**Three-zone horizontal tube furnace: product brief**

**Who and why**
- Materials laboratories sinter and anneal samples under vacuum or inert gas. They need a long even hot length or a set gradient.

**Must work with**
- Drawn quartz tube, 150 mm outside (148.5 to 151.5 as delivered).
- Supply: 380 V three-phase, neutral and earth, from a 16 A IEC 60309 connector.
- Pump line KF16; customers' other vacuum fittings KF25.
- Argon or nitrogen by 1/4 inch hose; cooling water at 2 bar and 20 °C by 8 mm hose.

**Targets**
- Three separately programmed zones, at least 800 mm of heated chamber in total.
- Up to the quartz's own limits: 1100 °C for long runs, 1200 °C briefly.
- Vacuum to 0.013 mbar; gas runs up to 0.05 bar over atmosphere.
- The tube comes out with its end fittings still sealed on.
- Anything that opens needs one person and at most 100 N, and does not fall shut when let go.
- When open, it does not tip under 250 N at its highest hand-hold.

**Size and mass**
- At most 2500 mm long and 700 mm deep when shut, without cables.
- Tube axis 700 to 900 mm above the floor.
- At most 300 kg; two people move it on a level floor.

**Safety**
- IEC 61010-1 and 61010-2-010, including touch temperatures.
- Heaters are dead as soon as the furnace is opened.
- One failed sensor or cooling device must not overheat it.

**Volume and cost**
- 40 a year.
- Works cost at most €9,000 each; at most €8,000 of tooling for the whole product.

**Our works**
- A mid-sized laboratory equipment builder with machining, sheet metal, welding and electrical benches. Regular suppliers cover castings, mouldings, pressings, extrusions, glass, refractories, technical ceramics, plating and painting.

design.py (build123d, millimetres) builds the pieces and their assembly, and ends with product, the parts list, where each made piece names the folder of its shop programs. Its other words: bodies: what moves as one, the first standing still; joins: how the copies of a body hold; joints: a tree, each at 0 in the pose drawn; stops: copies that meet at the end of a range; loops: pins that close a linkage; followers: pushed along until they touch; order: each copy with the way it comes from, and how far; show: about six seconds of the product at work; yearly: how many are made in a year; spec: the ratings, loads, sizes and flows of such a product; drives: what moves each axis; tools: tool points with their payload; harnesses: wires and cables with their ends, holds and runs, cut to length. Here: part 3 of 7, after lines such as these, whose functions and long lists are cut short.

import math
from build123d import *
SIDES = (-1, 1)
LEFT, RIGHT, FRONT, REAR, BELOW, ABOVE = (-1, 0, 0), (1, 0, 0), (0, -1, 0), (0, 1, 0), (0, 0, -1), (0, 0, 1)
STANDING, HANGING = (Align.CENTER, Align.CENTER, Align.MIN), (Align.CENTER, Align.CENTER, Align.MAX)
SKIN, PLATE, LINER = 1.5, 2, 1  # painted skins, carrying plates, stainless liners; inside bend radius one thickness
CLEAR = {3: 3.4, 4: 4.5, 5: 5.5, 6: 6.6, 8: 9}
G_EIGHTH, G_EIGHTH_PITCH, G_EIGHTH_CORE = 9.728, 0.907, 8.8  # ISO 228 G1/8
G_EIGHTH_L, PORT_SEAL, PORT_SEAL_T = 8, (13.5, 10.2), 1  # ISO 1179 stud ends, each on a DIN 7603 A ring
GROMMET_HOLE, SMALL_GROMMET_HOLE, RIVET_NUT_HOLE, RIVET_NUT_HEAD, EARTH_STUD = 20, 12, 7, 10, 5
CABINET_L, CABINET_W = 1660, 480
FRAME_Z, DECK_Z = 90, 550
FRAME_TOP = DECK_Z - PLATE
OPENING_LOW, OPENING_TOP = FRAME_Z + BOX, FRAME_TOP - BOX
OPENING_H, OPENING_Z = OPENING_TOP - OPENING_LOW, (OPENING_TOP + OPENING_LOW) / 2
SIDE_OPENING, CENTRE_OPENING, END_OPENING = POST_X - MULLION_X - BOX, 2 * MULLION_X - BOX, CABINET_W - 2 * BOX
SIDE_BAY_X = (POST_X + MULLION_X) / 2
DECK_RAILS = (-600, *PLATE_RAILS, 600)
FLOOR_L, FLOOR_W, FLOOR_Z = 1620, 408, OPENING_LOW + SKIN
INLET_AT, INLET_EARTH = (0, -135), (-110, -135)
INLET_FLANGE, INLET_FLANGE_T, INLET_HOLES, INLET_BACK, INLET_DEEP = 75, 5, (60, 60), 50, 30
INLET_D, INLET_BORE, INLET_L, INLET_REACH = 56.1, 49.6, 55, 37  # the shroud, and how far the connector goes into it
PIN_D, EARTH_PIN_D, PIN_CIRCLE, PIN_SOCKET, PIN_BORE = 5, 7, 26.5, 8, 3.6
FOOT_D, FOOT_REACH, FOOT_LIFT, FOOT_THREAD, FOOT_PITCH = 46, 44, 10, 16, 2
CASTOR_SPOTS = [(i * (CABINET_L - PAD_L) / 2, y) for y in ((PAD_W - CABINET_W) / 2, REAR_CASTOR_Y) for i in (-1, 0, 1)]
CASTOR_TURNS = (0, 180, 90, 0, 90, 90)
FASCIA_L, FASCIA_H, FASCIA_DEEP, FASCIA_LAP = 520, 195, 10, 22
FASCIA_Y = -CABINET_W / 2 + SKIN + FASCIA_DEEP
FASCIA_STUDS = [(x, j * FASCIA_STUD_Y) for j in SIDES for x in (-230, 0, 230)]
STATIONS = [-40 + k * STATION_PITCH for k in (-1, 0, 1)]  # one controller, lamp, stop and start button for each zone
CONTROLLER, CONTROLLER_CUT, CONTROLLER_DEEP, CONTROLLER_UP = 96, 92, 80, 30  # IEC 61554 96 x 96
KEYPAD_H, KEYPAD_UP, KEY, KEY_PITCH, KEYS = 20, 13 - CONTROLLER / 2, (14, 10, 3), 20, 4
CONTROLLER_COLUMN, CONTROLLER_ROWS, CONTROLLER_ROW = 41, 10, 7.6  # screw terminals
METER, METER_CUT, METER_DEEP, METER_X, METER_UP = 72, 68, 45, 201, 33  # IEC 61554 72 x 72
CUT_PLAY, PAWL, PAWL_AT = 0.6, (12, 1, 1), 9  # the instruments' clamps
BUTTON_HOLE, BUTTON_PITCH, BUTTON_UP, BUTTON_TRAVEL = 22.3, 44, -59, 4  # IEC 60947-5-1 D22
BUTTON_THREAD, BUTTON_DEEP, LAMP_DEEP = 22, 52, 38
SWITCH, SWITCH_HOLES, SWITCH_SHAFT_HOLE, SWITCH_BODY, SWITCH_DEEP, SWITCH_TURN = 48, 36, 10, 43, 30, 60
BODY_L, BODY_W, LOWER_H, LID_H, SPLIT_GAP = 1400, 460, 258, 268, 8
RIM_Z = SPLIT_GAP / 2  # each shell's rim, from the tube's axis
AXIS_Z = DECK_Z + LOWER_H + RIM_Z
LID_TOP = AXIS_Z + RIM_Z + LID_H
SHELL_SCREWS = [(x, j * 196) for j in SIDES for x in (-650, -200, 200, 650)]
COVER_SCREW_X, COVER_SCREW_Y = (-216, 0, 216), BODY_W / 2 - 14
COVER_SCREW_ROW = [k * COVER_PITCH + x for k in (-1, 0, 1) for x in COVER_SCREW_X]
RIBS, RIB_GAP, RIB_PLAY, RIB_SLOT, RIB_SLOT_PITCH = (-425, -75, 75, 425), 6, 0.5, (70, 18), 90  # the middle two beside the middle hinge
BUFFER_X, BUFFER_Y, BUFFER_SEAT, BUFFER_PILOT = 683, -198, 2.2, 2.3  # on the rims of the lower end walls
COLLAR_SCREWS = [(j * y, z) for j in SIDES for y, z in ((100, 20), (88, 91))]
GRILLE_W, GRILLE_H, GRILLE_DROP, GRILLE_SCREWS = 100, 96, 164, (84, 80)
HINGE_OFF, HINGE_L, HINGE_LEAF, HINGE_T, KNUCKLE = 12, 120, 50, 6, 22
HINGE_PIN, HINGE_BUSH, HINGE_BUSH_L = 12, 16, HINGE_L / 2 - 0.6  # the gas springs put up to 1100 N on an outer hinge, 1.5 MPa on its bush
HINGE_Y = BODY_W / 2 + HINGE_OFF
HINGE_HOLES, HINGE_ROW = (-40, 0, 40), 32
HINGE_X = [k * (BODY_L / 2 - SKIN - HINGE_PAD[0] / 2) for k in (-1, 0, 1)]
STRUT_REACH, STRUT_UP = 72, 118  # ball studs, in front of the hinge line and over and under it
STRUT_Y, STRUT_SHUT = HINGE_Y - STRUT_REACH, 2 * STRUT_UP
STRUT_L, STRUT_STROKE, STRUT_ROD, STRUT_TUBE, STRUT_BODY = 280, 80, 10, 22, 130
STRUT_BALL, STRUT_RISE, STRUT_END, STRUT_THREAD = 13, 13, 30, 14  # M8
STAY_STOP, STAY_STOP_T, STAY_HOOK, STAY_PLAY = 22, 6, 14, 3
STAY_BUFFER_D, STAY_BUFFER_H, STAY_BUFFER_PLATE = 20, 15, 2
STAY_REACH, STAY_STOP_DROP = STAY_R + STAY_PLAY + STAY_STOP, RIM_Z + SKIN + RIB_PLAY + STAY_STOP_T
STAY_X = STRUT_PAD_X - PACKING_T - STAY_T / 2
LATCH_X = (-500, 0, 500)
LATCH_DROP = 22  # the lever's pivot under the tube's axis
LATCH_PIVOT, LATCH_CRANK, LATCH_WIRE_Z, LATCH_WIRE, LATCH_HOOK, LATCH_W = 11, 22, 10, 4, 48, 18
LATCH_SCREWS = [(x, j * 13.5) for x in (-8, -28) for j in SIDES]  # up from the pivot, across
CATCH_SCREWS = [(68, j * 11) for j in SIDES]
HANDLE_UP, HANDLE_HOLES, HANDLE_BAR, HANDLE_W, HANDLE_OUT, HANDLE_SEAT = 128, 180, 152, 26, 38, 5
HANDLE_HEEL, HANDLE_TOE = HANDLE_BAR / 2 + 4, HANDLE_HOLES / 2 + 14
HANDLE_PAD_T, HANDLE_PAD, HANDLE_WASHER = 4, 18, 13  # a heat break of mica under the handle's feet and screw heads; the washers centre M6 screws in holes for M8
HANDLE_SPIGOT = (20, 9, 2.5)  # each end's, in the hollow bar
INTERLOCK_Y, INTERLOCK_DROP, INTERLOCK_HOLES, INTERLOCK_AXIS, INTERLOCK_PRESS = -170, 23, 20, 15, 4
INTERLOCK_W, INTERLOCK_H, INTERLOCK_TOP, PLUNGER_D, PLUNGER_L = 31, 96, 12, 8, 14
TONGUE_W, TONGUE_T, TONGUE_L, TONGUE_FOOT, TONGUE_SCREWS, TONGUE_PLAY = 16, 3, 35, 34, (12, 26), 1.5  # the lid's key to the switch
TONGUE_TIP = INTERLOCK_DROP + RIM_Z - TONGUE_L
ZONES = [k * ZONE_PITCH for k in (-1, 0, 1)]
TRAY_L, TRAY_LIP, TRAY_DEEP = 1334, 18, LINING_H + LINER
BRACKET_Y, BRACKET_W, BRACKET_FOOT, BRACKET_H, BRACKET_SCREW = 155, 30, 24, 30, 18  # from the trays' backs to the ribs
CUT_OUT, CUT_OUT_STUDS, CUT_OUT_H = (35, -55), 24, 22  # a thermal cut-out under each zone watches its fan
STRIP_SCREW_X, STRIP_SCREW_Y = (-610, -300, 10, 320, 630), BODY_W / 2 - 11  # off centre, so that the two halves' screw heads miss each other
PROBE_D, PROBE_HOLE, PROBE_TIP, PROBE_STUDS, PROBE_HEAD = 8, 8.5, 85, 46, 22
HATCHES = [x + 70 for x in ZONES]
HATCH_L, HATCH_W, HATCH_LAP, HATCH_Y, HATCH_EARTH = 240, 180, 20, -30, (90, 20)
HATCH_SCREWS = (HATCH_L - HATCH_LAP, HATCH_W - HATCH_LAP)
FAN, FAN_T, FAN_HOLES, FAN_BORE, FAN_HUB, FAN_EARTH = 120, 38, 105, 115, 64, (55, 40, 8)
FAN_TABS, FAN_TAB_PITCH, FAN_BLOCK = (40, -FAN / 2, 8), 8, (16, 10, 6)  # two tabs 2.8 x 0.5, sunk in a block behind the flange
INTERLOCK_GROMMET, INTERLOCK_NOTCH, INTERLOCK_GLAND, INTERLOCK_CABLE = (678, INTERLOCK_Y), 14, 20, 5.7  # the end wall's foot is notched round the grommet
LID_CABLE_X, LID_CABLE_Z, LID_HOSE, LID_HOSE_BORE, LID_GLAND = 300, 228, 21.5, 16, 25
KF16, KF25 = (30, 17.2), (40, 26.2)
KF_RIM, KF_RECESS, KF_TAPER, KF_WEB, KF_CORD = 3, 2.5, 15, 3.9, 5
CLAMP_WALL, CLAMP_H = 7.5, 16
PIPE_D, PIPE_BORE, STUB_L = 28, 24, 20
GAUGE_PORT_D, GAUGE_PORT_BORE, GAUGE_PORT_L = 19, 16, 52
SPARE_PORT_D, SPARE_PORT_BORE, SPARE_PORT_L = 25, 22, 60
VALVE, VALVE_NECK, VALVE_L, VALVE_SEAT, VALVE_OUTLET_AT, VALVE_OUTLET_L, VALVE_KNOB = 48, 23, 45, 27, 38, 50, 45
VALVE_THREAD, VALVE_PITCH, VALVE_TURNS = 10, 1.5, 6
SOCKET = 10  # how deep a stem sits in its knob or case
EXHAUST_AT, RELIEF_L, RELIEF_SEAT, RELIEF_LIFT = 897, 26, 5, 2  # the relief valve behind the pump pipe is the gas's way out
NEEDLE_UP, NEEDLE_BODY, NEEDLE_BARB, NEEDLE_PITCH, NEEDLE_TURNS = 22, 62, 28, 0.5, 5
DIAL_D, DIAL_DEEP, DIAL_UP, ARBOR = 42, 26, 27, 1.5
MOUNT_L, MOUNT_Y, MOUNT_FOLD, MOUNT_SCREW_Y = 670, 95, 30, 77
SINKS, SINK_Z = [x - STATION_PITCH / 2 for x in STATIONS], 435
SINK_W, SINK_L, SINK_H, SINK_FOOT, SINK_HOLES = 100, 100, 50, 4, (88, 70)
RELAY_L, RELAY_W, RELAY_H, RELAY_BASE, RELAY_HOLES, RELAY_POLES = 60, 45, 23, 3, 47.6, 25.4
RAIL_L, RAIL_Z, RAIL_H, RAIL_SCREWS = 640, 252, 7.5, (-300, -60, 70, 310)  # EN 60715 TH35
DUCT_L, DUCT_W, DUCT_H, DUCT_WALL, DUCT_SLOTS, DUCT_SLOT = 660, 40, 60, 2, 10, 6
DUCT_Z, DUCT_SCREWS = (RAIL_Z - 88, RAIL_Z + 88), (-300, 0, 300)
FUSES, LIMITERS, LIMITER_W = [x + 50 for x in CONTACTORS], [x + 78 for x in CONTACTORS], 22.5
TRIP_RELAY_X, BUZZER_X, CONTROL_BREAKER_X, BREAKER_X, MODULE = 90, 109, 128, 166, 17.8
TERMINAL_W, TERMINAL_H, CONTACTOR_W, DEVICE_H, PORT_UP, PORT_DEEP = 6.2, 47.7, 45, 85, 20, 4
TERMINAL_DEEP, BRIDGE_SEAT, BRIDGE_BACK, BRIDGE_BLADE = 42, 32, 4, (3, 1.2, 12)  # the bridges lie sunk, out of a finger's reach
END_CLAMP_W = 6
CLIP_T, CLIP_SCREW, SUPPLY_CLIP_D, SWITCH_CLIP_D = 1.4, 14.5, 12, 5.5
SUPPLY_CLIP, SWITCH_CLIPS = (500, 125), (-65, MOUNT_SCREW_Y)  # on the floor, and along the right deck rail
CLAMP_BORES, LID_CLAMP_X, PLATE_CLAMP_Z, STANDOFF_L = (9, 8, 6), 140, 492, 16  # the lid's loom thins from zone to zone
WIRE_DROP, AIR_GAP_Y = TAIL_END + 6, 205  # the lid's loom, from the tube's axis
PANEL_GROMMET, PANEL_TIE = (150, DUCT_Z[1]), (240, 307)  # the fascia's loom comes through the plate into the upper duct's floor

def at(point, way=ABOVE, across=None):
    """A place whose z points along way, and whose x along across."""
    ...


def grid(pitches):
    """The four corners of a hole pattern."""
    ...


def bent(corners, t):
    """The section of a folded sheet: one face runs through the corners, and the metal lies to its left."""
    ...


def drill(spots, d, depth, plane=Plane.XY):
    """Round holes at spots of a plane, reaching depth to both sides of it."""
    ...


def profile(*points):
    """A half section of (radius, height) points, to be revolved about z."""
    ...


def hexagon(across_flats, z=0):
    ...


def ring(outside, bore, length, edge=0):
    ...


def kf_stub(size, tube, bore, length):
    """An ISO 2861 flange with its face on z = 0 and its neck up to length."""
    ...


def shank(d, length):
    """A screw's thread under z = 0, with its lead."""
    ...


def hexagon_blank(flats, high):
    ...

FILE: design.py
def hinge_leaf(way, knuckles):
    """The pin lies along x; the leaf lies on the wall at y = -HINGE_OFF, toward way on z."""
    with BuildPart() as leaf:
        with BuildSketch(Plane.XZ.offset(HINGE_OFF)):
            with Locations((0, way * (HINGE_LEAF + HINGE_OFF) / 2)):
                RectangleRounded(HINGE_L, HINGE_LEAF - HINGE_OFF, 3)
        extrude(amount=-HINGE_T)
        for x, length in knuckles:
            with BuildSketch(Plane.YZ.offset(x)):
                Circle(KNUCKLE / 2)
                Polygon(*[(-KNUCKLE / 2, 0), (0, 0), (HINGE_T - HINGE_OFF, way * 18), (-HINGE_OFF, way * 18)][::way], align=None)
            extrude(amount=length / 2, both=True)
        drill([(x, way * HINGE_ROW) for x in HINGE_HOLES], CLEAR[6], HINGE_OFF, Plane.XZ)
    return leaf.part


def make_hinge_fixed_leaf():
    with BuildPart() as leaf:
        add(hinge_leaf(-1, [(i * 3 * HINGE_L / 8, HINGE_L / 4) for i in SIDES]))
        Cylinder(HINGE_PIN / 2, HINGE_L, rotation=(0, 90, 0))
    return leaf.part


def make_hinge_lid_leaf():
    with BuildPart() as leaf:
        add(hinge_leaf(1, [(0, HINGE_BUSH_L)]))
        drill([(0, 0)], HINGE_BUSH, HINGE_L, Plane.YZ)
    return leaf.part


def make_hinge_bush():
    return ring(HINGE_BUSH + 0.04, HINGE_PIN + 0.1, HINGE_BUSH_L)


def make_strut_stud():
    with BuildPart() as stud:
        extrude(hexagon(13), 4)
        Cylinder(0.27 * STRUT_BALL, STRUT_RISE, align=STANDING)
        shank(8, STRUT_THREAD)
        with Locations((0, 0, STRUT_RISE)):
            Sphere(STRUT_BALL / 2)
    return stud.part


def ball_socket():
    """A socket on the stud at the origin, its shank along +x."""
    with BuildPart() as socket:
        with Locations((0, 0, STRUT_RISE - 3)):
            Cylinder(10, STRUT_BALL, align=STANDING)
        fillet(socket.edges().group_by(Axis.Z)[-1], 1.5)
        with Locations(at((7.5, 0, STRUT_RISE), RIGHT)):
            Cylinder(6, STRUT_END - 7.5, align=STANDING)
        with Locations((0, 0, STRUT_RISE)):
            Sphere(STRUT_BALL / 2 + 0.1, mode=Mode.SUBTRACT)
    return socket.part


def make_strut_tube():
    with BuildPart() as tube:
        with Locations(at((STRUT_END, 0, STRUT_RISE), RIGHT)):
            Cylinder(STRUT_TUBE / 2, STRUT_BODY, align=STANDING)
        fillet(tube.edges().filter_by(GeomType.CIRCLE), 2)
        with Locations(at((STRUT_END + 6, 0, STRUT_RISE), RIGHT)):
            Cylinder(STRUT_TUBE / 2 - 1.5, STRUT_BODY - 6 - STRUT_END, align=STANDING, mode=Mode.SUBTRACT)
            Cylinder(STRUT_ROD / 2 + 0.1, STRUT_BODY, align=STANDING, mode=Mode.SUBTRACT)  # rod guide
        extrude(Plane(origin=(STRUT_END, 0, STRUT_RISE), z_dir=LEFT) * hexagon(13, 3), 4)  # the socket's lock nut
        add(ball_socket())
    return tube.part


def make_strut_rod():
    piston = STRUT_L - STRUT_BODY  # meets the rod guide at full length
    with BuildPart() as rod:
        with Locations(at((piston, 0, STRUT_RISE), RIGHT)):
            Cylinder(STRUT_ROD / 2, piston - STRUT_END, align=HANGING)
            Cylinder(STRUT_TUBE / 2 - 1.6, 8, align=STANDING)
        add(ball_socket())
    return rod.part

def make_latch_base():
    """The latch lies on z = 0 and pulls toward -x; its lever's pivot runs along y over the origin."""
    with BuildPart() as base:
        with BuildSketch():
            with Locations((-18, 0)):
                RectangleRounded(30, 36, 4)
            Rectangle(12, LATCH_W - 3.6)
        extrude(amount=2)
        for j in SIDES:
            with Locations((0, j * (LATCH_W / 2 - 2.8), 0)):
                Box(12, 2, LATCH_PIVOT, align=STANDING)
            with Locations(at((0, j * (LATCH_W / 2 - 3.8), LATCH_PIVOT), (0, j, 0))):
                Cylinder(6, 2, align=STANDING)
                Cylinder(2, 4.6, align=STANDING)  # rivet
        drill(LATCH_SCREWS, CLEAR[4], 2)
    return base.part


def make_latch_lever():
    top = LATCH_PIVOT + 6.5
    with BuildPart() as lever:
        with BuildSketch(Plane.XZ) as side:
            Polygon((6.5, top), (-57, top), (-57, top - 6), (-LATCH_CRANK - 4, 3.5), (6.5, 4.5), align=None)
            fillet(side.vertices().group_by(Axis.X)[-1], 6)
        extrude(amount=LATCH_W / 2, both=True)
        fillet(lever.edges().filter_by(Axis.Z).group_by(Axis.X)[0], 4)
        Box(200, LATCH_W - 3, top - 1.5, align=STANDING, mode=Mode.SUBTRACT)
        Box(2 * LATCH_CRANK + 18, LATCH_W - 3, top, align=STANDING, mode=Mode.SUBTRACT)  # the eye swings out through here
        drill([(0, LATCH_PIVOT)], 4.1, LATCH_W, Plane.XZ)
        drill([(-LATCH_CRANK, LATCH_WIRE_Z)], 7.1, LATCH_W, Plane.XZ)
    return lever.part


def make_latch_eye():
    apex, bar = 22, LATCH_HOOK + LATCH_WIRE / 2
    with BuildPart() as eye:
        with BuildSketch(Plane.XY.offset(LATCH_WIRE_Z), mode=Mode.PRIVATE) as loop:
            Polygon((apex - 3, 0), (bar, -18), (bar, 18), align=None)
            fillet(loop.vertices(), 3.5)
        with BuildSketch(Plane(origin=(bar, 0, LATCH_WIRE_Z), z_dir=REAR)):
            Circle(LATCH_WIRE / 2)
        sweep(path=loop.sketch.wire())
        with Locations(at((-LATCH_CRANK - 6, 0, LATCH_WIRE_Z), RIGHT)):  # its thread in the trunnion sets the pull
            Cylinder(2.5, LATCH_CRANK + apex + 8, align=STANDING)
        with Locations(at((-LATCH_CRANK, 0, LATCH_WIRE_Z), REAR)):
            Cylinder(3.5, LATCH_W + 1)
    return eye.part


def make_latch_catch():
    with BuildPart() as catch:
        with BuildSketch() as plate:
            Polygon((LATCH_HOOK + 2, -12), (LATCH_HOOK + 14, -19), (LATCH_HOOK + 27, -19), (LATCH_HOOK + 27, 19), (LATCH_HOOK + 14, 19),
                    (LATCH_HOOK + 2, 12), align=None)
            fillet(plate.vertices(), 3)
        extrude(amount=2)
        hook = bent([(LATCH_HOOK + 3, 2), (LATCH_HOOK, 2), (LATCH_HOOK, 15), (LATCH_HOOK + 3, 15)], 2)
        extrude(Plane.XZ * hook, 5, both=True)
        drill(CATCH_SCREWS, CLEAR[4], 2)
    return catch.part


def make_handle_bar():
    with BuildPart() as bar:
        with BuildSketch(Plane.YZ):
            with Locations((0, HANDLE_OUT - 7.5)):
                RectangleRounded(HANDLE_W - 1, 14, 5)
                RectangleRounded(*HANDLE_SPIGOT, mode=Mode.SUBTRACT)
        extrude(amount=HANDLE_BAR / 2, both=True)
    return bar.part


def make_handle_end():
    x, heel, toe = HANDLE_BAR / 2, HANDLE_HEEL, HANDLE_TOE
    with BuildPart() as end:
        with BuildSketch(Plane.XZ) as side:
            Polygon((heel, 0), (toe, 0), (toe - 6, HANDLE_OUT), (x, HANDLE_OUT), (x, HANDLE_OUT - 15), (heel, HANDLE_OUT - 20), align=None)
            fillet(side.vertices().sort_by_distance((toe, HANDLE_OUT))[0], 18)
        extrude(amount=HANDLE_W / 2, both=True)
        with BuildSketch(Plane.YZ.offset(x)):
            with Locations((0, HANDLE_OUT - 7.5)):
                RectangleRounded(*HANDLE_SPIGOT)
        extrude(amount=-15)
        drill([(HANDLE_HOLES / 2, 0)], CLEAR[8], HANDLE_OUT)
        drill([(HANDLE_HOLES / 2, 0)], HANDLE_WASHER + 0.5, HANDLE_OUT - HANDLE_SEAT, Plane.XY.offset(HANDLE_OUT))
    return end.part


def make_lid_buffer():  # keeps the latches from crushing the fibre
    with BuildPart() as buffer:
        Cone(7.5, 6.25, SPLIT_GAP, align=STANDING)
        fillet(buffer.edges().group_by(Axis.Z)[-1], 0.9)
        drill([(0, 0)], 3.3, SPLIT_GAP)
        drill([(0, 0)], 6.8, SPLIT_GAP - BUFFER_SEAT, Plane.XY.offset(SPLIT_GAP))
        add(make_buffer_washer(), mode=Mode.SUBTRACT)
    return buffer.part


def make_buffer_washer():  # moulded in
    with BuildPart() as washer:
        with Locations((0, 0, BUFFER_SEAT)):
            Cylinder(4.2, 1, align=HANGING)
        drill([(0, 0)], 3.3, BUFFER_SEAT)
    return washer.part


def make_stay_buffer():  # bonded between two steel plates
    with BuildPart() as buffer:
        with Locations((0, 0, STAY_BUFFER_H / 2)):
            Cylinder(STAY_BUFFER_D / 2, STAY_BUFFER_H - 2 * STAY_BUFFER_PLATE)
    return buffer.part


def make_stay_buffer_base():
    with BuildPart() as base:
        Cylinder(STAY_BUFFER_D / 2, STAY_BUFFER_PLATE, align=STANDING)
        shank(6, STAY_STOP_T)
    return base.part


def make_stay_buffer_plate():
    with BuildPart() as plate:
        with Locations((0, 0, STAY_BUFFER_H)):
            Cylinder(STAY_BUFFER_D / 2, STAY_BUFFER_PLATE, align=HANGING)
    return plate.part


def make_lid_switch():  # its back lies on z = 0 and the tongue comes from +y
    entry = Plane(origin=(0, INTERLOCK_TOP - INTERLOCK_H, INTERLOCK_AXIS), x_dir=RIGHT, z_dir=FRONT)
    with BuildPart() as body:
        with BuildSketch():
            with Locations((0, INTERLOCK_TOP)):
                RectangleRounded(INTERLOCK_W, INTERLOCK_H, 2, align=(Align.CENTER, Align.MAX))
        extrude(amount=2 * INTERLOCK_AXIS)
        drill([(i * INTERLOCK_HOLES / 2, 0) for i in SIDES], 4, 14)  # M4
        with Locations(at((0, TONGUE_TIP - 2, INTERLOCK_AXIS), REAR, RIGHT)):
            Box(TONGUE_T + 2 * TONGUE_PLAY, TONGUE_W + 2 * TONGUE_PLAY, TONGUE_L, align=STANDING, mode=Mode.SUBTRACT)
        with Locations(at((0, TONGUE_TIP + INTERLOCK_PRESS, INTERLOCK_AXIS), REAR)):
            Cylinder(PLUNGER_D / 2 + 0.1, PLUNGER_L + INTERLOCK_PRESS + 2, align=HANGING, mode=Mode.SUBTRACT)
        extrude(entry * hexagon(18), INTERLOCK_GLAND - 4)  # M16 gland
        with Locations(entry):
            Cylinder(7, INTERLOCK_GLAND, align=STANDING)
    return body.part


def make_lid_switch_plunger():
    with BuildPart() as plunger:
        with Locations(at((0, TONGUE_TIP, INTERLOCK_AXIS), REAR)):
            Cylinder(PLUNGER_D / 2, PLUNGER_L, align=HANGING)
    return plunger.part


def make_lid_switch_tongue():  # hangs under the lid's rim at z = 0
    with BuildPart() as tongue:
        extrude(Plane.YZ * bent([(TONGUE_FOOT, 0), (-TONGUE_T / 2, 0), (-TONGUE_T / 2, -TONGUE_L)], TONGUE_T), TONGUE_W / 2, both=True)
        drill([(0, y) for y in TONGUE_SCREWS], CLEAR[4], TONGUE_T)
    return tongue.part


# ---------------------------------------------------------------- bought: vacuum, gas and water parts

def clamp_hinge(size):
    return (-size[0] / 2 - CLAMP_WALL - 2, 0)


def clamp_half(size, side):
    """Shut, about the flanges' middle plane; the hinge lies at -x and the forked lug at +x."""
    rim, outside = size[0] / 2, size[0] / 2 + CLAMP_WALL
    flank = [(r, KF_WEB / 2 + KF_RIM + 0.02 + (rim - r) * math.tan(math.radians(KF_TAPER))) for r in (rim - 4, rim + 1)]
    with BuildPart() as half:
        Cylinder(outside, CLAMP_H)
        with Locations((outside + 3, 0, 0)):
            Box(22, 18, CLAMP_H)
        split(bisect_by=Plane(origin=(0, side, 0), z_dir=(0, side, 0)))
        with Locations((outside + 5.3, 0, 0)):
            Box(10, 18, 5.4, align=(Align.MIN, Align.CENTER, Align.CENTER), mode=Mode.SUBTRACT)
        with Locations(at((*clamp_hinge(size), 0), (0, 0, side))):
            Cylinder(6.2, CLAMP_H / 2, align=HANGING, mode=Mode.SUBTRACT)
            Cylinder(6, CLAMP_H / 2, align=STANDING)
        revolve(profile(*flank, *[(r, -z) for r, z in flank[::-1]]), Axis.Z, mode=Mode.SUBTRACT)
        drill([(0, 0)], 2 * rim - 8, CLAMP_H)
    return half.part


def make_kf_clamp(size):
    with BuildPart() as clamp:
        add(clamp_half(size, 1))
        with Locations(clamp_hinge(size)):
            Cylinder(2, CLAMP_H)
    return clamp.part


def make_kf_clamp_jaw(size):
    with BuildPart() as jaw:
        add(clamp_half(size, -1))
        drill([clamp_hinge(size)], 4, CLAMP_H)
    return jaw.part


def make_kf_clamp_bolt(size):
    with BuildPart() as bolt:
        with Locations(at((size[0] / 2 + 15.5, 0, 0), FRONT, RIGHT)):
            with Locations((0, 0, -13)):
                Cylinder(2.5, 36, align=STANDING)
                Cylinder(5, 4, align=STANDING)  # head
            with Locations((0, 0, 9)):
                Cylinder(5.5, 8, align=STANDING)  # wing nut
            with Locations((0, 0, 18)):
                Box(3, 26, 10)
    return bolt.part


def make_centring_ring(size):
    lip = size[1] - 0.2
    with BuildPart() as carrier:
        Cylinder(lip / 2, 8)
        Cylinder(size[0] / 2 - 6, KF_WEB)
        drill([(0, 0)], 24 if size == KF25 else 16, 4)
    return carrier.part


def make_centring_seal(size):  # squeezed 22 % between the faces
    with BuildPart() as seal:
        Torus(size[0] / 2 - 6 + KF_CORD / 2, KF_CORD / 2)
    return seal.part


def make_blank_flange():
    return kf_stub(KF25, PIPE_D, 0, 5.1)


def make_pump_valve_body():
    """Its KF25 inlet face is z = 0, and its KF16 outlet points to -x."""
    with BuildPart() as body:
        with BuildSketch(Plane.XY.offset(VALVE_NECK)):
            RectangleRounded(VALVE, VALVE, 3)
        extrude(amount=VALVE_L)
        add(kf_stub(KF25, SPARE_PORT_D, SPARE_PORT_BORE, VALVE_NECK))
        with Locations(at((-VALVE_OUTLET_L, 0, VALVE_OUTLET_AT), RIGHT)):
            add(kf_stub(KF16, GAUGE_PORT_D, GAUGE_PORT_BORE, VALVE_OUTLET_L - VALVE / 2))
            Cylinder(GAUGE_PORT_BORE / 2, VALVE_OUTLET_L, align=STANDING, mode=Mode.SUBTRACT)
        drill([(0, 0)], SPARE_PORT_BORE, VALVE_SEAT)
        with Locations((0, 0, VALVE_SEAT)):
            Cylinder(18, VALVE_L, align=STANDING, mode=Mode.SUBTRACT)
    return body.part


def make_pump_valve_bonnet():
    z = VALVE_NECK + VALVE_L
    with BuildPart() as bonnet:
        with BuildSketch(Plane.XY.offset(z)):
            RectangleRounded(VALVE, VALVE, 3)
        extrude(amount=7)
        revolve(profile((0, z + 7), (21, z + 7), (12, z + 14), (12, z + 18), (0, z + 18)), Axis.Z)
        drill([(0, 0)], VALVE_THREAD, 2 * z)
    return bonnet.part


def make_pump_valve_spindle():  # shut
    with BuildPart() as spindle:
        with Locations((0, 0, VALVE_SEAT)):
            Cylinder(15, 5, align=STANDING)
            Cylinder(VALVE_THREAD / 2, VALVE_NECK + VALVE_L + 19 + SOCKET - VALVE_SEAT, align=STANDING)
    return spindle.part


def make_pump_valve_knob():
    z = VALVE_NECK + VALVE_L + 19
    with BuildPart() as knob:
        with Locations((0, 0, z + 7)):
            Cylinder(VALVE_KNOB / 2, 17, align=STANDING)
            fillet(knob.edges().filter_by(GeomType.CIRCLE), 2)
            with PolarLocations(VALVE_KNOB / 2 + 3, 10):
                Cylinder(5, 17, align=STANDING, mode=Mode.SUBTRACT)
            Cylinder(12, 7, align=HANGING)
        drill([(0, 0)], VALVE_THREAD, z + SOCKET)
    return knob.part


def make_vacuum_gauge_stem():
    with BuildPart() as stem:
        add(kf_stub(KF16, 18, 0, 50 + SOCKET))
        drill([(0, 0)], 14, 44)
    return stem.part


def make_vacuum_gauge_case():
    with BuildPart() as case:
        with Locations((0, 0, 50)):
            Box(64, 36, 51, align=STANDING)
        fillet(case.edges(), 3)
        drill([(0, 0)], 18, 50 + SOCKET)
        with Locations((0, -18, 85)):
            Box(50, 2, 17, mode=Mode.SUBTRACT)
        with Locations(*[at((x, -18, 64), FRONT) for x in (-18, -6, 6, 18)]):  # keys
            Cylinder(3.5, 2)
    return case.part


def make_vacuum_gauge_window():
    with BuildPart() as window:
        with Locations((0, -17.3, 85)):
            Box(50, 0.6, 17)
    return window.part


def barb(start, length, d, bore):
    """The half section of a hose tail: a plain neck and four barbs."""
    step = length / 5
    teeth = [point for k in range(1, 5) for point in ((d / 2 - 0.1, start + k * step), (d / 2 + 0.5, start + k * step))]
    return profile((bore / 2, start), (d / 2 - 0.1, start), *teeth, (d / 2 - 0.1, start + length), (bore / 2, start + length))


def make_hose_barb():
    with BuildPart() as fitting:
        extrude(hexagon(14), 5)
        shank(G_EIGHTH, G_EIGHTH_L)
        revolve(barb(5, 22, 8, 6), Axis.Z)
        drill([(0, 0)], 6, 10)
    return fitting.part


def make_gas_valve_body():
    """The gauge's way runs straight through; the needle shuts the hose inlet at -x."""
    inlet = Plane(origin=(0, 0, NEEDLE_UP), z_dir=LEFT)
    with BuildPart() as body:
        Cylinder(6.5, NEEDLE_BODY, align=STANDING)
        extrude(hexagon(17), 7)
        extrude(hexagon(14, NEEDLE_BODY), -13)
        shank(G_EIGHTH, G_EIGHTH_L)
        with Locations(inlet):
            Box(17, 17, 18)
            Cylinder(6, 18, align=HANGING)  # bonnet
        revolve(inlet * barb(9, NEEDLE_BARB - 9, 6.35, 3), Axis(inlet.origin, LEFT))  # for 1/4 inch hose
        drill([(0, 0)], 6.5, NEEDLE_BODY)
        drill([(0, 0)], G_EIGHTH, 11, Plane.XY.offset(NEEDLE_BODY))
        with Locations(inlet):
            Cylinder(1.5, NEEDLE_BARB, align=STANDING, mode=Mode.SUBTRACT)
            Cylinder(2.5, 4, align=STANDING, mode=Mode.SUBTRACT)
            Cylinder(2.5, 18, align=HANGING, mode=Mode.SUBTRACT)
    return body.part


def make_gas_valve_needle():  # shut; z points out to the knob
    with BuildPart() as needle:
        revolve(profile((0, -8), (0.5, -8), (1.5, -4), (1.75, -3), (1.75, 5), (2.5, 5), (2.5, 20 + SOCKET), (0, 20 + SOCKET)), Axis.Z)
    return needle.part


def make_gas_valve_knob():
    with BuildPart() as knob:
        with BuildSketch(Plane.XY.offset(20)):
            Circle(7)
            with PolarLocations(7.5, 12):
                Circle(1, mode=Mode.SUBTRACT)
        extrude(amount=15)
        drill([(0, 0)], 5, 20 + SOCKET)
    return knob.part


def make_relief_valve_body():
    """The gas comes up through the thread at z = 0 and leaves by the barb."""
    with BuildPart() as body:
        add(hexagon_blank(17, RELIEF_L))
        shank(G_EIGHTH, G_EIGHTH_L)
        revolve(barb(RELIEF_L, 19, 6.35, 4), Axis.Z)  # for 1/4 inch hose
        drill([(0, 0)], 4, RELIEF_L)
        drill([(0, 0)], 6, G_EIGHTH_L)
        with Locations((0, 0, RELIEF_SEAT)):
            Cylinder(6.5, RELIEF_L - 2 * RELIEF_SEAT, align=STANDING, mode=Mode.SUBTRACT)
    return body.part


def make_relief_valve_poppet():  # shut
    with BuildPart() as poppet:
        with Locations((0, 0, RELIEF_SEAT)):
            Cylinder(4.5, 4, align=STANDING)
            with PolarLocations(4.9, 3):  # wings guide it and stop its lift
                Box(2.8, 1.5, RELIEF_L - 2 * RELIEF_SEAT - RELIEF_LIFT, align=STANDING)
    return poppet.part


def dial_plane(forward):
    return Plane(origin=(0, -forward, DIAL_UP), x_dir=RIGHT, z_dir=FRONT)


def make_dial_gauge_stem():
    with BuildPart() as stem:
        Box(14, 14, DIAL_UP, align=STANDING)
        drill([(0, 0)], DIAL_D - 2, DIAL_DEEP, dial_plane(0))
        shank(G_EIGHTH, G_EIGHTH_L)
        Cylinder(1, G_EIGHTH_L, align=HANGING, mode=Mode.SUBTRACT)
    return stem.part


def make_dial_gauge_case():
    with BuildPart() as case:
        with Locations(dial_plane(16)):
            Cylinder(DIAL_D / 2 - 1, DIAL_DEEP, align=HANGING)
            fillet(case.edges().group_by(Axis.Y)[-1], 2)
            Cylinder(DIAL_D / 2, 6, align=HANGING)
            Cylinder(DIAL_D / 2 - 2.5, 4, align=HANGING, mode=Mode.SUBTRACT)
        with Locations(dial_plane(12)):
            Cylinder(ARBOR / 2, 1.5, align=STANDING)
    return case.part


def make_dial_gauge_face():
    with BuildPart() as face:
        with BuildSketch(dial_plane(12)):
            Circle(DIAL_D / 2 - 2.5)
            Circle(ARBOR / 2, mode=Mode.SUBTRACT)
            with PolarLocations(0.37 * DIAL_D, 21, -45, 270, endpoint=True):
                Rectangle(3, 0.5, mode=Mode.SUBTRACT)
        extrude(amount=0.5)
    return face.part


def make_dial_gauge_pointer():
    with BuildPart() as pointer:
        with BuildSketch(dial_plane(12.5)):
            Circle(2)
            Polygon((-1, -5), (1, -5), (0.2, 14), (-0.2, 14), align=None)
            Circle(ARBOR / 2, mode=Mode.SUBTRACT)
        extrude(amount=0.5)
    return pointer.part


# ---------------------------------------------------------------- bought: on the fascia, whose face is z = 0

def instrument_body(cut_out, deep):
    """The part behind the fascia, with ratchet notches for its clamp."""
    body = cut_out - CUT_PLAY
    Box(body, body, deep, align=HANGING)
    with Locations(*[(0, j * body / 2, -SKIN - PAWL_AT - 2 * k) for j in SIDES for k in range(3)]):
        Box(*PAWL, mode=Mode.SUBTRACT)


def make_controller_case():
    with BuildPart() as case:
        Box(CONTROLLER, CONTROLLER, 8, align=STANDING)
        chamfer(case.edges().group_by(Axis.Z)[-1], 1.5)
        with Locations((0, 0, 7)):
            Box(CONTROLLER - 6, CONTROLLER - 6, 1, align=STANDING, mode=Mode.SUBTRACT)
        instrument_body(CONTROLLER_CUT, CONTROLLER_DEEP)
        with Locations((0, 0, -CONTROLLER_DEEP)):
            with GridLocations(2 * CONTROLLER_COLUMN, CONTROLLER_ROW, 2, CONTROLLER_ROWS):  # terminal bays
                Box(10, CONTROLLER_ROW - 1, 6, mode=Mode.SUBTRACT)
    return case.part


def make_controller_window():
    with BuildPart() as window:
        with Locations((0, CONTROLLER / 2 - 3, 7)):
            Box(CONTROLLER - 6, 70, 0.8, align=(Align.CENTER, Align.MAX, Align.MIN))
    return window.part


def make_controller_keys():
    with BuildPart() as keys:
        with BuildSketch(Plane(origin=(0, KEYPAD_UP, 7))):
            with GridLocations(KEY_PITCH, 0, KEYS, 1):
                RectangleRounded(*KEY)
        extrude(amount=2.5)
        with Locations((0, KEYPAD_UP, 7)):  # their mat lies under the keypad
            Box(KEYS * KEY_PITCH, KEY[1] + 4, 0.4, align=STANDING)
    return keys.part


def make_controller_keypad():
    with BuildPart() as keypad:
        with Locations((0, KEYPAD_UP, 7)):
            Box(CONTROLLER - 6, KEYPAD_H, 1, align=STANDING)
        add(make_controller_keys(), mode=Mode.SUBTRACT)
    return keypad.part


def make_panel_clamp(cut_out):
    with BuildPart() as clamp:
        with BuildSketch(Plane.XY.offset(-SKIN)):
            Rectangle(cut_out + 4, cut_out + 4)
            Rectangle(cut_out - CUT_PLAY, cut_out - CUT_PLAY, mode=Mode.SUBTRACT)
        extrude(amount=-PAWL_AT - 1)
        with Locations(*[(0, j * (cut_out - CUT_PLAY) / 2, -SKIN - PAWL_AT) for j in SIDES]):
            Box(*PAWL)
    return clamp.part


def make_voltmeter():
    with BuildPart() as meter:
        with BuildSketch():
            RectangleRounded(METER, METER, 3)
        extrude(amount=6)
        with Locations((0, 0, 4)):
            Box(METER - 8, METER - 8, 2, align=STANDING, mode=Mode.SUBTRACT)
        with Locations((0, -20, 4)):
            Cylinder(ARBOR / 2, 1, align=STANDING)
            with PolarLocations(38, 13, 45, 90, endpoint=True):  # scale
                Box(5, 0.6, 0.6, mode=Mode.SUBTRACT)
        instrument_body(METER_CUT, METER_DEEP)
        with Locations(*[(i * 18, 0, -METER_DEEP) for i in SIDES]):  # terminals
            Cylinder(3, 6, align=HANGING)
    return meter.part


def make_voltmeter_pointer():
    with BuildPart() as pointer:
        with BuildSketch(Plane.XY.offset(4)):
            with Locations(Location((0, -20), 135)):
                Circle(2.5)
                Rectangle(36, 0.8, align=(Align.MIN, Align.CENTER))
                Circle(ARBOR / 2, mode=Mode.SUBTRACT)
        extrude(amount=0.6)
    return pointer.part


def make_button_barrel():
    with BuildPart() as barrel:
        Cylinder(14.75, 9, align=STANDING)
        chamfer(barrel.edges().group_by(Axis.Z)[-1], 1)
        Cylinder(BUTTON_THREAD / 2, 18, align=HANGING)
        drill([(0, 0)], 26.3, 8, Plane.XY.offset(9))
    return barrel.part


def make_button_cap():
    with BuildPart() as cap:
        with Locations((0, 0, 1.2 + BUTTON_TRAVEL)):
            Cylinder(13, 7, align=STANDING)
        fillet(cap.edges().group_by(Axis.Z)[-1], 1.5)
    return cap.part


def make_ring_nut():
    with BuildPart() as nut:
        with BuildSketch(Plane.XY.offset(-SKIN)):
            Circle(14.5)
            with PolarLocations(15, 12):
                Circle(1.5, mode=Mode.SUBTRACT)
            Circle(BUTTON_THREAD / 2, mode=Mode.SUBTRACT)
        extrude(amount=-5)
    return nut.part


def make_button_contacts():
    with BuildPart() as blocks:
        with BuildSketch(Plane.XY.offset(-14)):
            RectangleRounded(30, 40, 2)
        extrude(amount=-10)
        drill([(0, 0)], BUTTON_THREAD + 0.1, 18)
        with Locations(*[(x, 0, -24) for x in (-5, 5)]):  # one block breaks and one makes
            Box(9.6, 38, BUTTON_DEEP - 24, align=HANGING)
        drill([(x, j * 14) for x in (-5, 5) for j in SIDES], 6.6, 2, Plane.XY.offset(-BUTTON_DEEP))
    return blocks.part


def make_lamp_body():
    with BuildPart() as body:
        Cylinder(14.5, 3, align=STANDING)
        Cylinder(BUTTON_THREAD / 2, LAMP_DEEP + 4, align=HANGING)
        drill([(i * 6, 0) for i in SIDES], 6.5, 4, Plane.XY.offset(-LAMP_DEEP - 4))  # terminals
    return body.part


def make_lamp_lens():
    with BuildPart() as lens:
        with Locations((0, 0, 3)):
            Cylinder(14, 9, align=STANDING)
        fillet(lens.edges().group_by(Axis.Z)[-1], 3.5)
    return lens.part


def make_main_switch_plate():
    with BuildPart() as plate:
        with BuildSketch():
            RectangleRounded(SWITCH, SWITCH, 4)
        extrude(amount=5)
        fillet(plate.edges().group_by(Axis.Z)[-1], 1)
        with Locations(*[Rot(0, 0, -a) * Pos(0, 19, 5) for a in (0, SWITCH_TURN)]):  # marks for off and on
            Box(1, 3, 0.8, mode=Mode.SUBTRACT)
        drill([(0, 0)], 6.2, 5)
        with Locations(*grid((SWITCH_HOLES, SWITCH_HOLES))):  # its screws, under the legend plate
            Cylinder(2, 9, align=HANGING)
    return plate.part


def make_main_switch_body():
    with BuildPart() as body:
        with BuildSketch(Plane.XY.offset(-SKIN)):
            RectangleRounded(SWITCH_BODY, SWITCH_BODY, 2)
        extrude(amount=-SWITCH_DEEP)
        drill([(0, 0)], 6.2, 8)
        drill(grid((SWITCH_HOLES, SWITCH_HOLES)), 4, 12)
        drill(grid((24, 24)), 6.5, 2, Plane.XY.offset(-SKIN - SWITCH_DEEP))  # terminals
    return body.part


def make_main_switch_knob():
    with BuildPart() as knob:
        with BuildSketch(Plane.XY.offset(9)):
            SlotOverall(34, 8, rotation=90)
        extrude(amount=16, taper=3)
        with Locations((0, 0, 5.2)):
            Cylinder(14.5, 5, align=STANDING)
            Cylinder(3, 12, align=HANGING)
        with Locations((0, 0, -0.1)):  # its collar behind the plate
            Cylinder(4.5, SKIN - 0.3, align=HANGING)
    return knob.part


# ---------------------------------------------------------------- bought: fans, thermocouples and switchgear

def make_fan_frame():
    """The air leaves through z = 0; the lead plugs on at -y."""
    with BuildPart() as frame:
        with BuildSketch(Plane.XY, Plane.XY.offset(FAN_T - 5)):
            RectangleRounded(FAN, FAN, 6)
        extrude(amount=5)
        Cylinder(FAN / 2 - 0.2, FAN_T, align=STANDING)
        drill([(0, 0)], FAN_BORE, FAN_T)
        Cylinder(FAN_HUB / 2, 5, align=STANDING)
        Cylinder(FAN_HUB / 2 - 6, FAN_T - 8, align=STANDING)  # stator
        with PolarLocations((FAN_BORE + FAN_HUB) / 4, 3, -90):
            Box((FAN_BORE - FAN_HUB) / 2 + 2, 5, 5, align=STANDING)
        with Locations(FAN_TABS):
            Box(*FAN_BLOCK, align=(Align.CENTER, Align.MIN, Align.CENTER))
        with Locations(FAN_EARTH):  # earth screw
            Cylinder(3.5, 3, align=HANGING)
        drill(grid((FAN_HOLES, FAN_HOLES)), 4.3, FAN_T)
    return frame.part


def make_fan_rotor():
    low, high = 5.4, FAN_T - 0.5
    with BuildPart() as rotor:
        with Locations((0, 0, (low + high) / 2)):
            with PolarLocations(FAN_HUB / 2 + 9, 5):
                Box(34, 40, 1.5, rotation=(40, 0, 0))
            Cylinder(FAN_BORE / 2 - 1.5, high - low, mode=Mode.INTERSECT)
            Cylinder(FAN_HUB / 2, high - low)
        drill([(0, 0)], FAN_HUB - 11.8, FAN_T - 7.9)
    return rotor.part


def make_fan_guard():
    with BuildPart() as guard:
        with BuildSketch():
            for r in range(58, 9, -8):
                Circle(r)
                Circle(r - 2, mode=Mode.SUBTRACT)
            for turn in (45, -45):
                Rectangle(FAN_HOLES * math.sqrt(2), 3, rotation=turn)
            with Locations(*grid((FAN_HOLES, FAN_HOLES))):
                Circle(5)
        extrude(amount=SKIN)
        drill(grid((FAN_HOLES, FAN_HOLES)), CLEAR[4], SKIN)
    return guard.part


def make_thermocouple_sheath():
    with BuildPart() as sheath:
        Cylinder(PROBE_D / 2, TRAY_DEEP - PROBE_TIP, align=HANGING)
        fillet(sheath.edges().group_by(Axis.Z)[0], 3)
    return sheath.part


def make_thermocouple_head():
    with BuildPart() as head:
        with BuildSketch():
            SlotOverall(PROBE_STUDS + 16, 30, rotation=90)
        extrude(amount=PLATE)
        Cylinder(14, PROBE_HEAD - 6, align=STANDING)
        with Locations(*[(i * 7, 0) for i in SIDES]):  # terminals
            Cylinder(3, PROBE_HEAD, align=STANDING)
        drill([(0, j * PROBE_STUDS / 2) for j in SIDES], CLEAR[4], PLATE)
    return head.part


def make_thermal_cut_out():
    """Its cap lies on z = 0, and its two tabs point to +z."""
    with BuildPart() as switch:
        with BuildSketch():
            SlotOverall(CUT_OUT_STUDS + 8, 8, rotation=90)
            Circle(9.7)
        extrude(amount=LINER)
        Cylinder(8.1, 4.5, align=STANDING)
        Cylinder(7.5, 13, align=STANDING)
        with Locations(*[(i * 5, 0) for i in SIDES]):
            Box(0.8, 6.3, CUT_OUT_H, align=STANDING)
        drill([(0, j * CUT_OUT_STUDS / 2) for j in SIDES], CLEAR[3], LINER)
    return switch.part


def inlet_pins():
    """Earth, the three phases and neutral; the earth pin lies at the key."""
    return [Rot(0, 0, 72 * k) * Pos(0, -PIN_CIRCLE / 2) for k in range(5)]


def make_supply_inlet():
    with BuildPart() as inlet:
        with BuildSketch():
            RectangleRounded(INLET_FLANGE, INLET_FLANGE, 7)
        extrude(amount=INLET_FLANGE_T)
        with BuildSketch():
            Circle(INLET_D / 2)
            with Locations((0, -INLET_D / 2)):  # key
                Circle(3)
        extrude(amount=INLET_L)
        Cylinder(INLET_BACK / 2, INLET_DEEP, align=HANGING)
        drill([(0, 0)], INLET_BORE, INLET_REACH, Plane.XY.offset(INLET_L))
        drill([pin.position for pin in inlet_pins()], PIN_SOCKET, INLET_DEEP)
        drill(grid(INLET_HOLES), CLEAR[4], INLET_FLANGE_T)
    return inlet.part


def make_inlet_pin(d):
    """Its terminal lies sunk in the inlet's back."""
    back, root, tip = 4 - INLET_DEEP, INLET_L - INLET_REACH, INLET_L - 1
    with BuildPart() as pin:
        revolve(profile((0, back), (PIN_SOCKET / 2, back), (PIN_SOCKET / 2, root), (d / 2, root), (d / 2, tip - 2), (d / 4, tip), (0, tip)), Axis.Z)
        drill([(0, 0)], PIN_BORE, PIN_SOCKET, Plane.XY.offset(back))
    return pin.part


def make_solid_state_relay():
    """On its base at z = 0; the load terminals lie at -y and the control terminals at +y."""
    with BuildPart() as relay:
        with BuildSketch():
            RectangleRounded(RELAY_W, RELAY_L, 2)
        extrude(amount=RELAY_H)
        with BuildSketch(Plane.XY.offset(RELAY_BASE)):
            with Locations(*[(0, j * (RELAY_HOLES / 2 + 10)) for j in SIDES]):
                SlotCenterToCenter(20, 10, rotation=90)
        extrude(amount=RELAY_H, mode=Mode.SUBTRACT)
        with Locations(*[(x, y, RELAY_H - 9) for x, y in grid((RELAY_POLES, RELAY_HOLES))]):
            Box(11, 14, 9, align=STANDING, mode=Mode.SUBTRACT)
            Cylinder(4, 4, align=STANDING)
        drill([(0, j * RELAY_HOLES / 2) for j in SIDES], CLEAR[4], RELAY_BASE)
    return relay.part


def make_din_rail(length, screws):
    with BuildPart() as rail:
        with BuildSketch(Plane.YZ):
            Rectangle(27, RAIL_H, align=(Align.CENTER, Align.MIN))
            with Locations((0, RAIL_H)):
                Rectangle(35, 1, align=(Align.CENTER, Align.MAX))
                Rectangle(25, RAIL_H - 1, align=(Align.CENTER, Align.MAX), mode=Mode.SUBTRACT)
        extrude(amount=length / 2, both=True)
        drill([(x, 0) for x in screws], CLEAR[4], 1)
    return rail.part


def rail_device(wide, high, deep, nose, shoulder, poles, toggle=False):
    """Clipped on the rail that runs along x, whose face is z = 0; wires enter at +y and -y."""
    with BuildPart() as case:
        Box(wide, high, shoulder, align=STANDING)
        Box(wide, nose, deep, align=STANDING)
        Box(wide, high, 5.5, align=HANGING)
        Box(wide, 32, 5.5, align=HANGING, mode=Mode.SUBTRACT)
        Box(wide, 35.2, 1.2, align=HANGING, mode=Mode.SUBTRACT)
        with Locations((0, 0, PORT_UP)):
            with GridLocations(wide / poles, high, poles, 2):
                Box(min(0.7 * wide / poles, 8), 2 * PORT_DEEP, 8, mode=Mode.SUBTRACT)
        with Locations((0, 0, shoulder)):
            with GridLocations(wide / poles, (high + nose) / 2, poles, 2):  # clamping screws
                Cylinder(min(0.35 * wide / poles, 3.5), 8, mode=Mode.SUBTRACT)
        if toggle:
            with Locations((0, 6, deep)):
                Box(wide - 6, 8, 8, align=STANDING)
    return case.part


def make_main_breaker():
    return rail_device(3 * MODULE, DEVICE_H, 68, 45, 44, 3, toggle=True)


def make_control_breaker():
    return rail_device(MODULE, DEVICE_H, 68, 45, 44, 1, toggle=True)


def make_fuse_holder():
    return rail_device(MODULE, DEVICE_H, 60, 45, 40, 1, toggle=True)


def make_buzzer():
    return rail_device(MODULE, DEVICE_H, 60, 45, 44, 1)


def make_trip_relay():
    return rail_device(MODULE, DEVICE_H, 60, 45, 44, 2)  # the coil and the contact


def make_limiter():
    return rail_device(LIMITER_W, DEVICE_H, 90, 45, 68, 4)  # supply and contact above, the thermocouple below


def make_contactor():
    return rail_device(CONTACTOR_W, DEVICE_H, 90, 51, 68, 5)  # three poles, the holding contact and the coil


def make_rail_terminal(ways=1):
    with BuildPart() as terminal:
        add(rail_device(ways * TERMINAL_W, TERMINAL_H, TERMINAL_DEEP, 30, 32, ways))
        with Locations((0, 0, BRIDGE_SEAT)):
            Box(ways * TERMINAL_W, 3, TERMINAL_DEEP, align=STANDING, mode=Mode.SUBTRACT)
            with GridLocations(TERMINAL_W, 0, ways, 1):
                Box(*BRIDGE_BLADE, align=HANGING, mode=Mode.SUBTRACT)
    return terminal.part


def make_terminal_bridge(poles):
    with BuildPart() as bridge:
        with Locations((0, 0, BRIDGE_SEAT)):
            Box((poles - 1) * TERMINAL_W + BRIDGE_BLADE[0], BRIDGE_BLADE[1], BRIDGE_BACK, align=STANDING)
            with GridLocations(TERMINAL_W, 0, poles, 1):
                Box(*BRIDGE_BLADE, align=HANGING)
    return bridge.part


def make_rail_end_clamp():
    return rail_device(END_CLAMP_W, 45, 30, 24, 26, 1)


def make_wiring_duct():
    with BuildPart() as duct:
        Box(DUCT_L, DUCT_W, DUCT_H, align=STANDING)
        with Locations((0, 0, DUCT_WALL)):
            Box(DUCT_L, DUCT_W - 2 * DUCT_WALL, DUCT_H, align=STANDING, mode=Mode.SUBTRACT)
        with Locations((0, 0, 8)):
            with GridLocations(DUCT_SLOTS, 0, DUCT_L // DUCT_SLOTS - 1, 1):
                Box(DUCT_SLOT, DUCT_W, DUCT_H, align=STANDING, mode=Mode.SUBTRACT)
        drill([(x, 0) for x in DUCT_SCREWS], CLEAR[4], DUCT_WALL)
        drill([(-PANEL_GROMMET[0], 0)], GROMMET_HOLE + 6, DUCT_WALL)  # clears a grommet's flange
    return duct.part

def make_duct_cover():
    with BuildPart() as cover:
        with Locations((0, 0, DUCT_H + SKIN)):
            Box(DUCT_L, DUCT_W + 2 * SKIN, 7, align=HANGING)
        Box(DUCT_L, DUCT_W, DUCT_H, align=STANDING, mode=Mode.SUBTRACT)
    return cover.part


# ---------------------------------------------------------------- where each copy stands

def behind(place, depth=SKIN):
    """The far side of the sheet under a place, facing away."""
    return place * at((0, 0, -depth), BELOW, RIGHT)


def raised(places, by):
    return [place * Pos(0, 0, by) for place in places]


def on_front(x, up, across=RIGHT):
    return at((x, -BODY_W / 2, AXIS_Z + up), FRONT, across)


def on_rear(x, up):
    return at((x, BODY_W / 2, AXIS_Z + up), REAR, LEFT)


def on_end(side, y, up, across=None):
    return at((side * BODY_L / 2, y, AXIS_Z + up), (side, 0, 0), across or (0, side, 0))


def on_fascia(x, up):
    return at((x, FASCIA_Y, OPENING_Z + up), FRONT, RIGHT)


def on_mount(x, z, across=LEFT):
    return at((x, MOUNT_Y, z), REAR, across)


def on_tube(side, out, turn=0):
    """On the tube's axis, z outward and x upward before the turn."""
    return at((side * out, 0, AXIS_Z), (side, 0, 0), ABOVE) * Rot(0, 0, turn)


def hinge_ends(x):
    return [Pos(i * x, HINGE_Y, AXIS_Z) for i in SIDES]


def both_ends(*outs):
    return [on_tube(side, out) for side in SIDES for out in outs]


BAYS = ((-SIDE_BAY_X, SIDE_OPENING), (0, CENTRE_OPENING), (SIDE_BAY_X, SIDE_OPENING))
OPENINGS = [(at((x, j * CABINET_W / 2, OPENING_Z), (0, j, 0), (-j, 0, 0)), wide) for j in SIDES for x, wide in BAYS]  # front, rear
OPENINGS += [(at((i * CABINET_L / 2, 0, OPENING_Z), (i, 0, 0), (0, i, 0)), END_OPENING) for i in SIDES]
PANELS = [place for place, _ in OPENINGS]
PANEL_WAYS = [FRONT] * 3 + [REAR] * 3 + [LEFT, RIGHT]
TABS = [place * Location((x, y, -SKIN), turn) for place, wide in OPENINGS for (x, y), turn in zip(grid((wide, OPENING_H)), (0, 270, 90, 180))]
FORKS = [Location((x, y, 0), turn) for (x, y), turn in zip(CASTOR_SPOTS, CASTOR_TURNS)]
FEET = [fork * Pos(FOOT_REACH, 0, FOOT_LIFT) for fork in FORKS]
HATCH_FIXINGS = [at((hatch + x, HATCH_Y + y, FRAME_TOP), BELOW) for hatch in HATCHES for x, y in grid(HATCH_SCREWS)]
FANS = [at((x, HATCH_Y, FRAME_TOP - PLATE), BELOW, RIGHT) for x in HATCHES]
FAN_FIXINGS = [fan * Pos(*spot) for fan in FANS for spot in grid((FAN_HOLES, FAN_HOLES))]
FASCIA_FIXINGS = [behind(on_fascia(*spot), -FASCIA_DEEP) for spot in FASCIA_STUDS]
CONTROLLERS = [on_fascia(x, CONTROLLER_UP) for x in STATIONS]
LAMPS, STOPS, STARTS = ([on_fascia(x + k * BUTTON_PITCH, BUTTON_UP) for x in STATIONS] for k in (-1, 0, 1))
VOLTMETER, MAIN_SWITCH = on_fascia(METER_X, METER_UP), on_fascia(METER_X, BUTTON_UP)
HEAT_SINKS = [on_mount(x, SINK_Z) for x in SINKS]
RELAYS = raised(HEAT_SINKS, SINK_H)
DUCTS = [on_mount(0, z) for z in DUCT_Z]
INLET = PANELS[5] * Pos(*INLET_AT)
INLET_PINS, INLET_FIXINGS = [INLET * pin for pin in inlet_pins()], [INLET * Pos(*spot) for spot in grid(INLET_HOLES)]
CLIPS = [at((*SUPPLY_CLIP, FLOOR_Z), ABOVE, FRONT), *[at((DECK_RAILS[-1] + CLIP_SCREW, y, OPENING_TOP), BELOW, LEFT) for y in SWITCH_CLIPS]]
STANDOFFS = [on_mount(LID_CABLE_X + CLIP_SCREW, PLATE_CLAMP_Z, RIGHT),
             *[at((x + LID_CLAMP_X, BODY_W / 2 - SKIN, AXIS_Z + WIRE_DROP - CLIP_SCREW), FRONT, BELOW) for x in ZONES]]
CABLE_CLAMPS = [standoff * Pos(-CLIP_SCREW, 0, STANDOFF_L) for standoff in STANDOFFS]
FASCIA_BARS = raised(FASCIA_FIXINGS[1::3], SKIN)

SHELL_FIXINGS = [at((x, y, DECK_Z), BELOW) for x, y in SHELL_SCREWS]
STRIP_FIXINGS = [at((-way * j * x, j * STRIP_SCREW_Y, AXIS_Z + way * RIM_Z), (0, 0, -way)) for way in SIDES for j in SIDES for x in STRIP_SCREW_X]
COVER_FIXINGS = [Pos(x, j * COVER_SCREW_Y, LID_TOP) for j in SIDES for x in COVER_SCREW_ROW]
COLLARS = [on_end(side, 0, 0, (0, side * way, 0)) for way in SIDES for side in SIDES]
COLLAR_FIXINGS = [collar * Pos(*spot) for collar in COLLARS for spot in COLLAR_SCREWS]
GRILLES = [on_end(side, 0, -GRILLE_DROP) for side in SIDES]
HINGES = [Pos(x, HINGE_Y, AXIS_Z) for x in HINGE_X]
HINGE_FIXINGS = [on_rear(x + hole, way * HINGE_ROW) for way in SIDES for x in HINGE_X for hole in HINGE_HOLES]
STAY_STOPS = [place * Location((0, STAY_STOP / 2 - STAY_REACH, -STAY_STOP_DROP), turn) for place, turn in zip(hinge_ends(STAY_X), (180, 0))]
STAY_BUFFERS = [behind(stop, 0) for stop in STAY_STOPS]
STRUT_STUDS = [on_end(side, STRUT_Y, way * STRUT_UP) for way in SIDES for side in SIDES]
LATCHES = [on_front(x, -LATCH_DROP, ABOVE) for x in LATCH_X]
LATCH_FIXINGS = [latch * Pos(*spot) for spots in (LATCH_SCREWS, CATCH_SCREWS) for latch in LATCHES for spot in spots]
HANDLE_FIXINGS = [on_front(i * HANDLE_HOLES / 2, HANDLE_UP) for i in SIDES]
HANDLE = on_front(0, HANDLE_UP) * Pos(0, 0, HANDLE_PAD_T)
BUFFERS = [Pos(i * BUFFER_X, BUFFER_Y, AXIS_Z - RIM_Z) for i in SIDES]
BRACKETS = [at((x + math.copysign(PLATE / 2, x), j * BRACKET_Y, AXIS_Z + way * TRAY_DEEP), (0, 0, way), (x, 0, 0)) for way in SIDES for x in RIBS for j in SIDES]
BRACKET_FIXINGS = [bracket * at((0, 0, BRACKET_SCREW), RIGHT) for bracket in BRACKETS]
CLAMPED, SLIDING = ([k for k in range(len(BRACKETS)) if k // 2 % len(RIBS) in ribs] for ribs in ((1, 2), (0, 3)))
LID_SWITCH = at((BODY_L / 2 - SKIN, INTERLOCK_Y, AXIS_Z - INTERLOCK_DROP), LEFT, FRONT)
TONGUE = Pos(BODY_L / 2 - SKIN - INTERLOCK_AXIS, INTERLOCK_Y, AXIS_Z + RIM_Z)
TONGUE_FIXINGS = [TONGUE * at((0, y, 0), BELOW) for y in TONGUE_SCREWS]
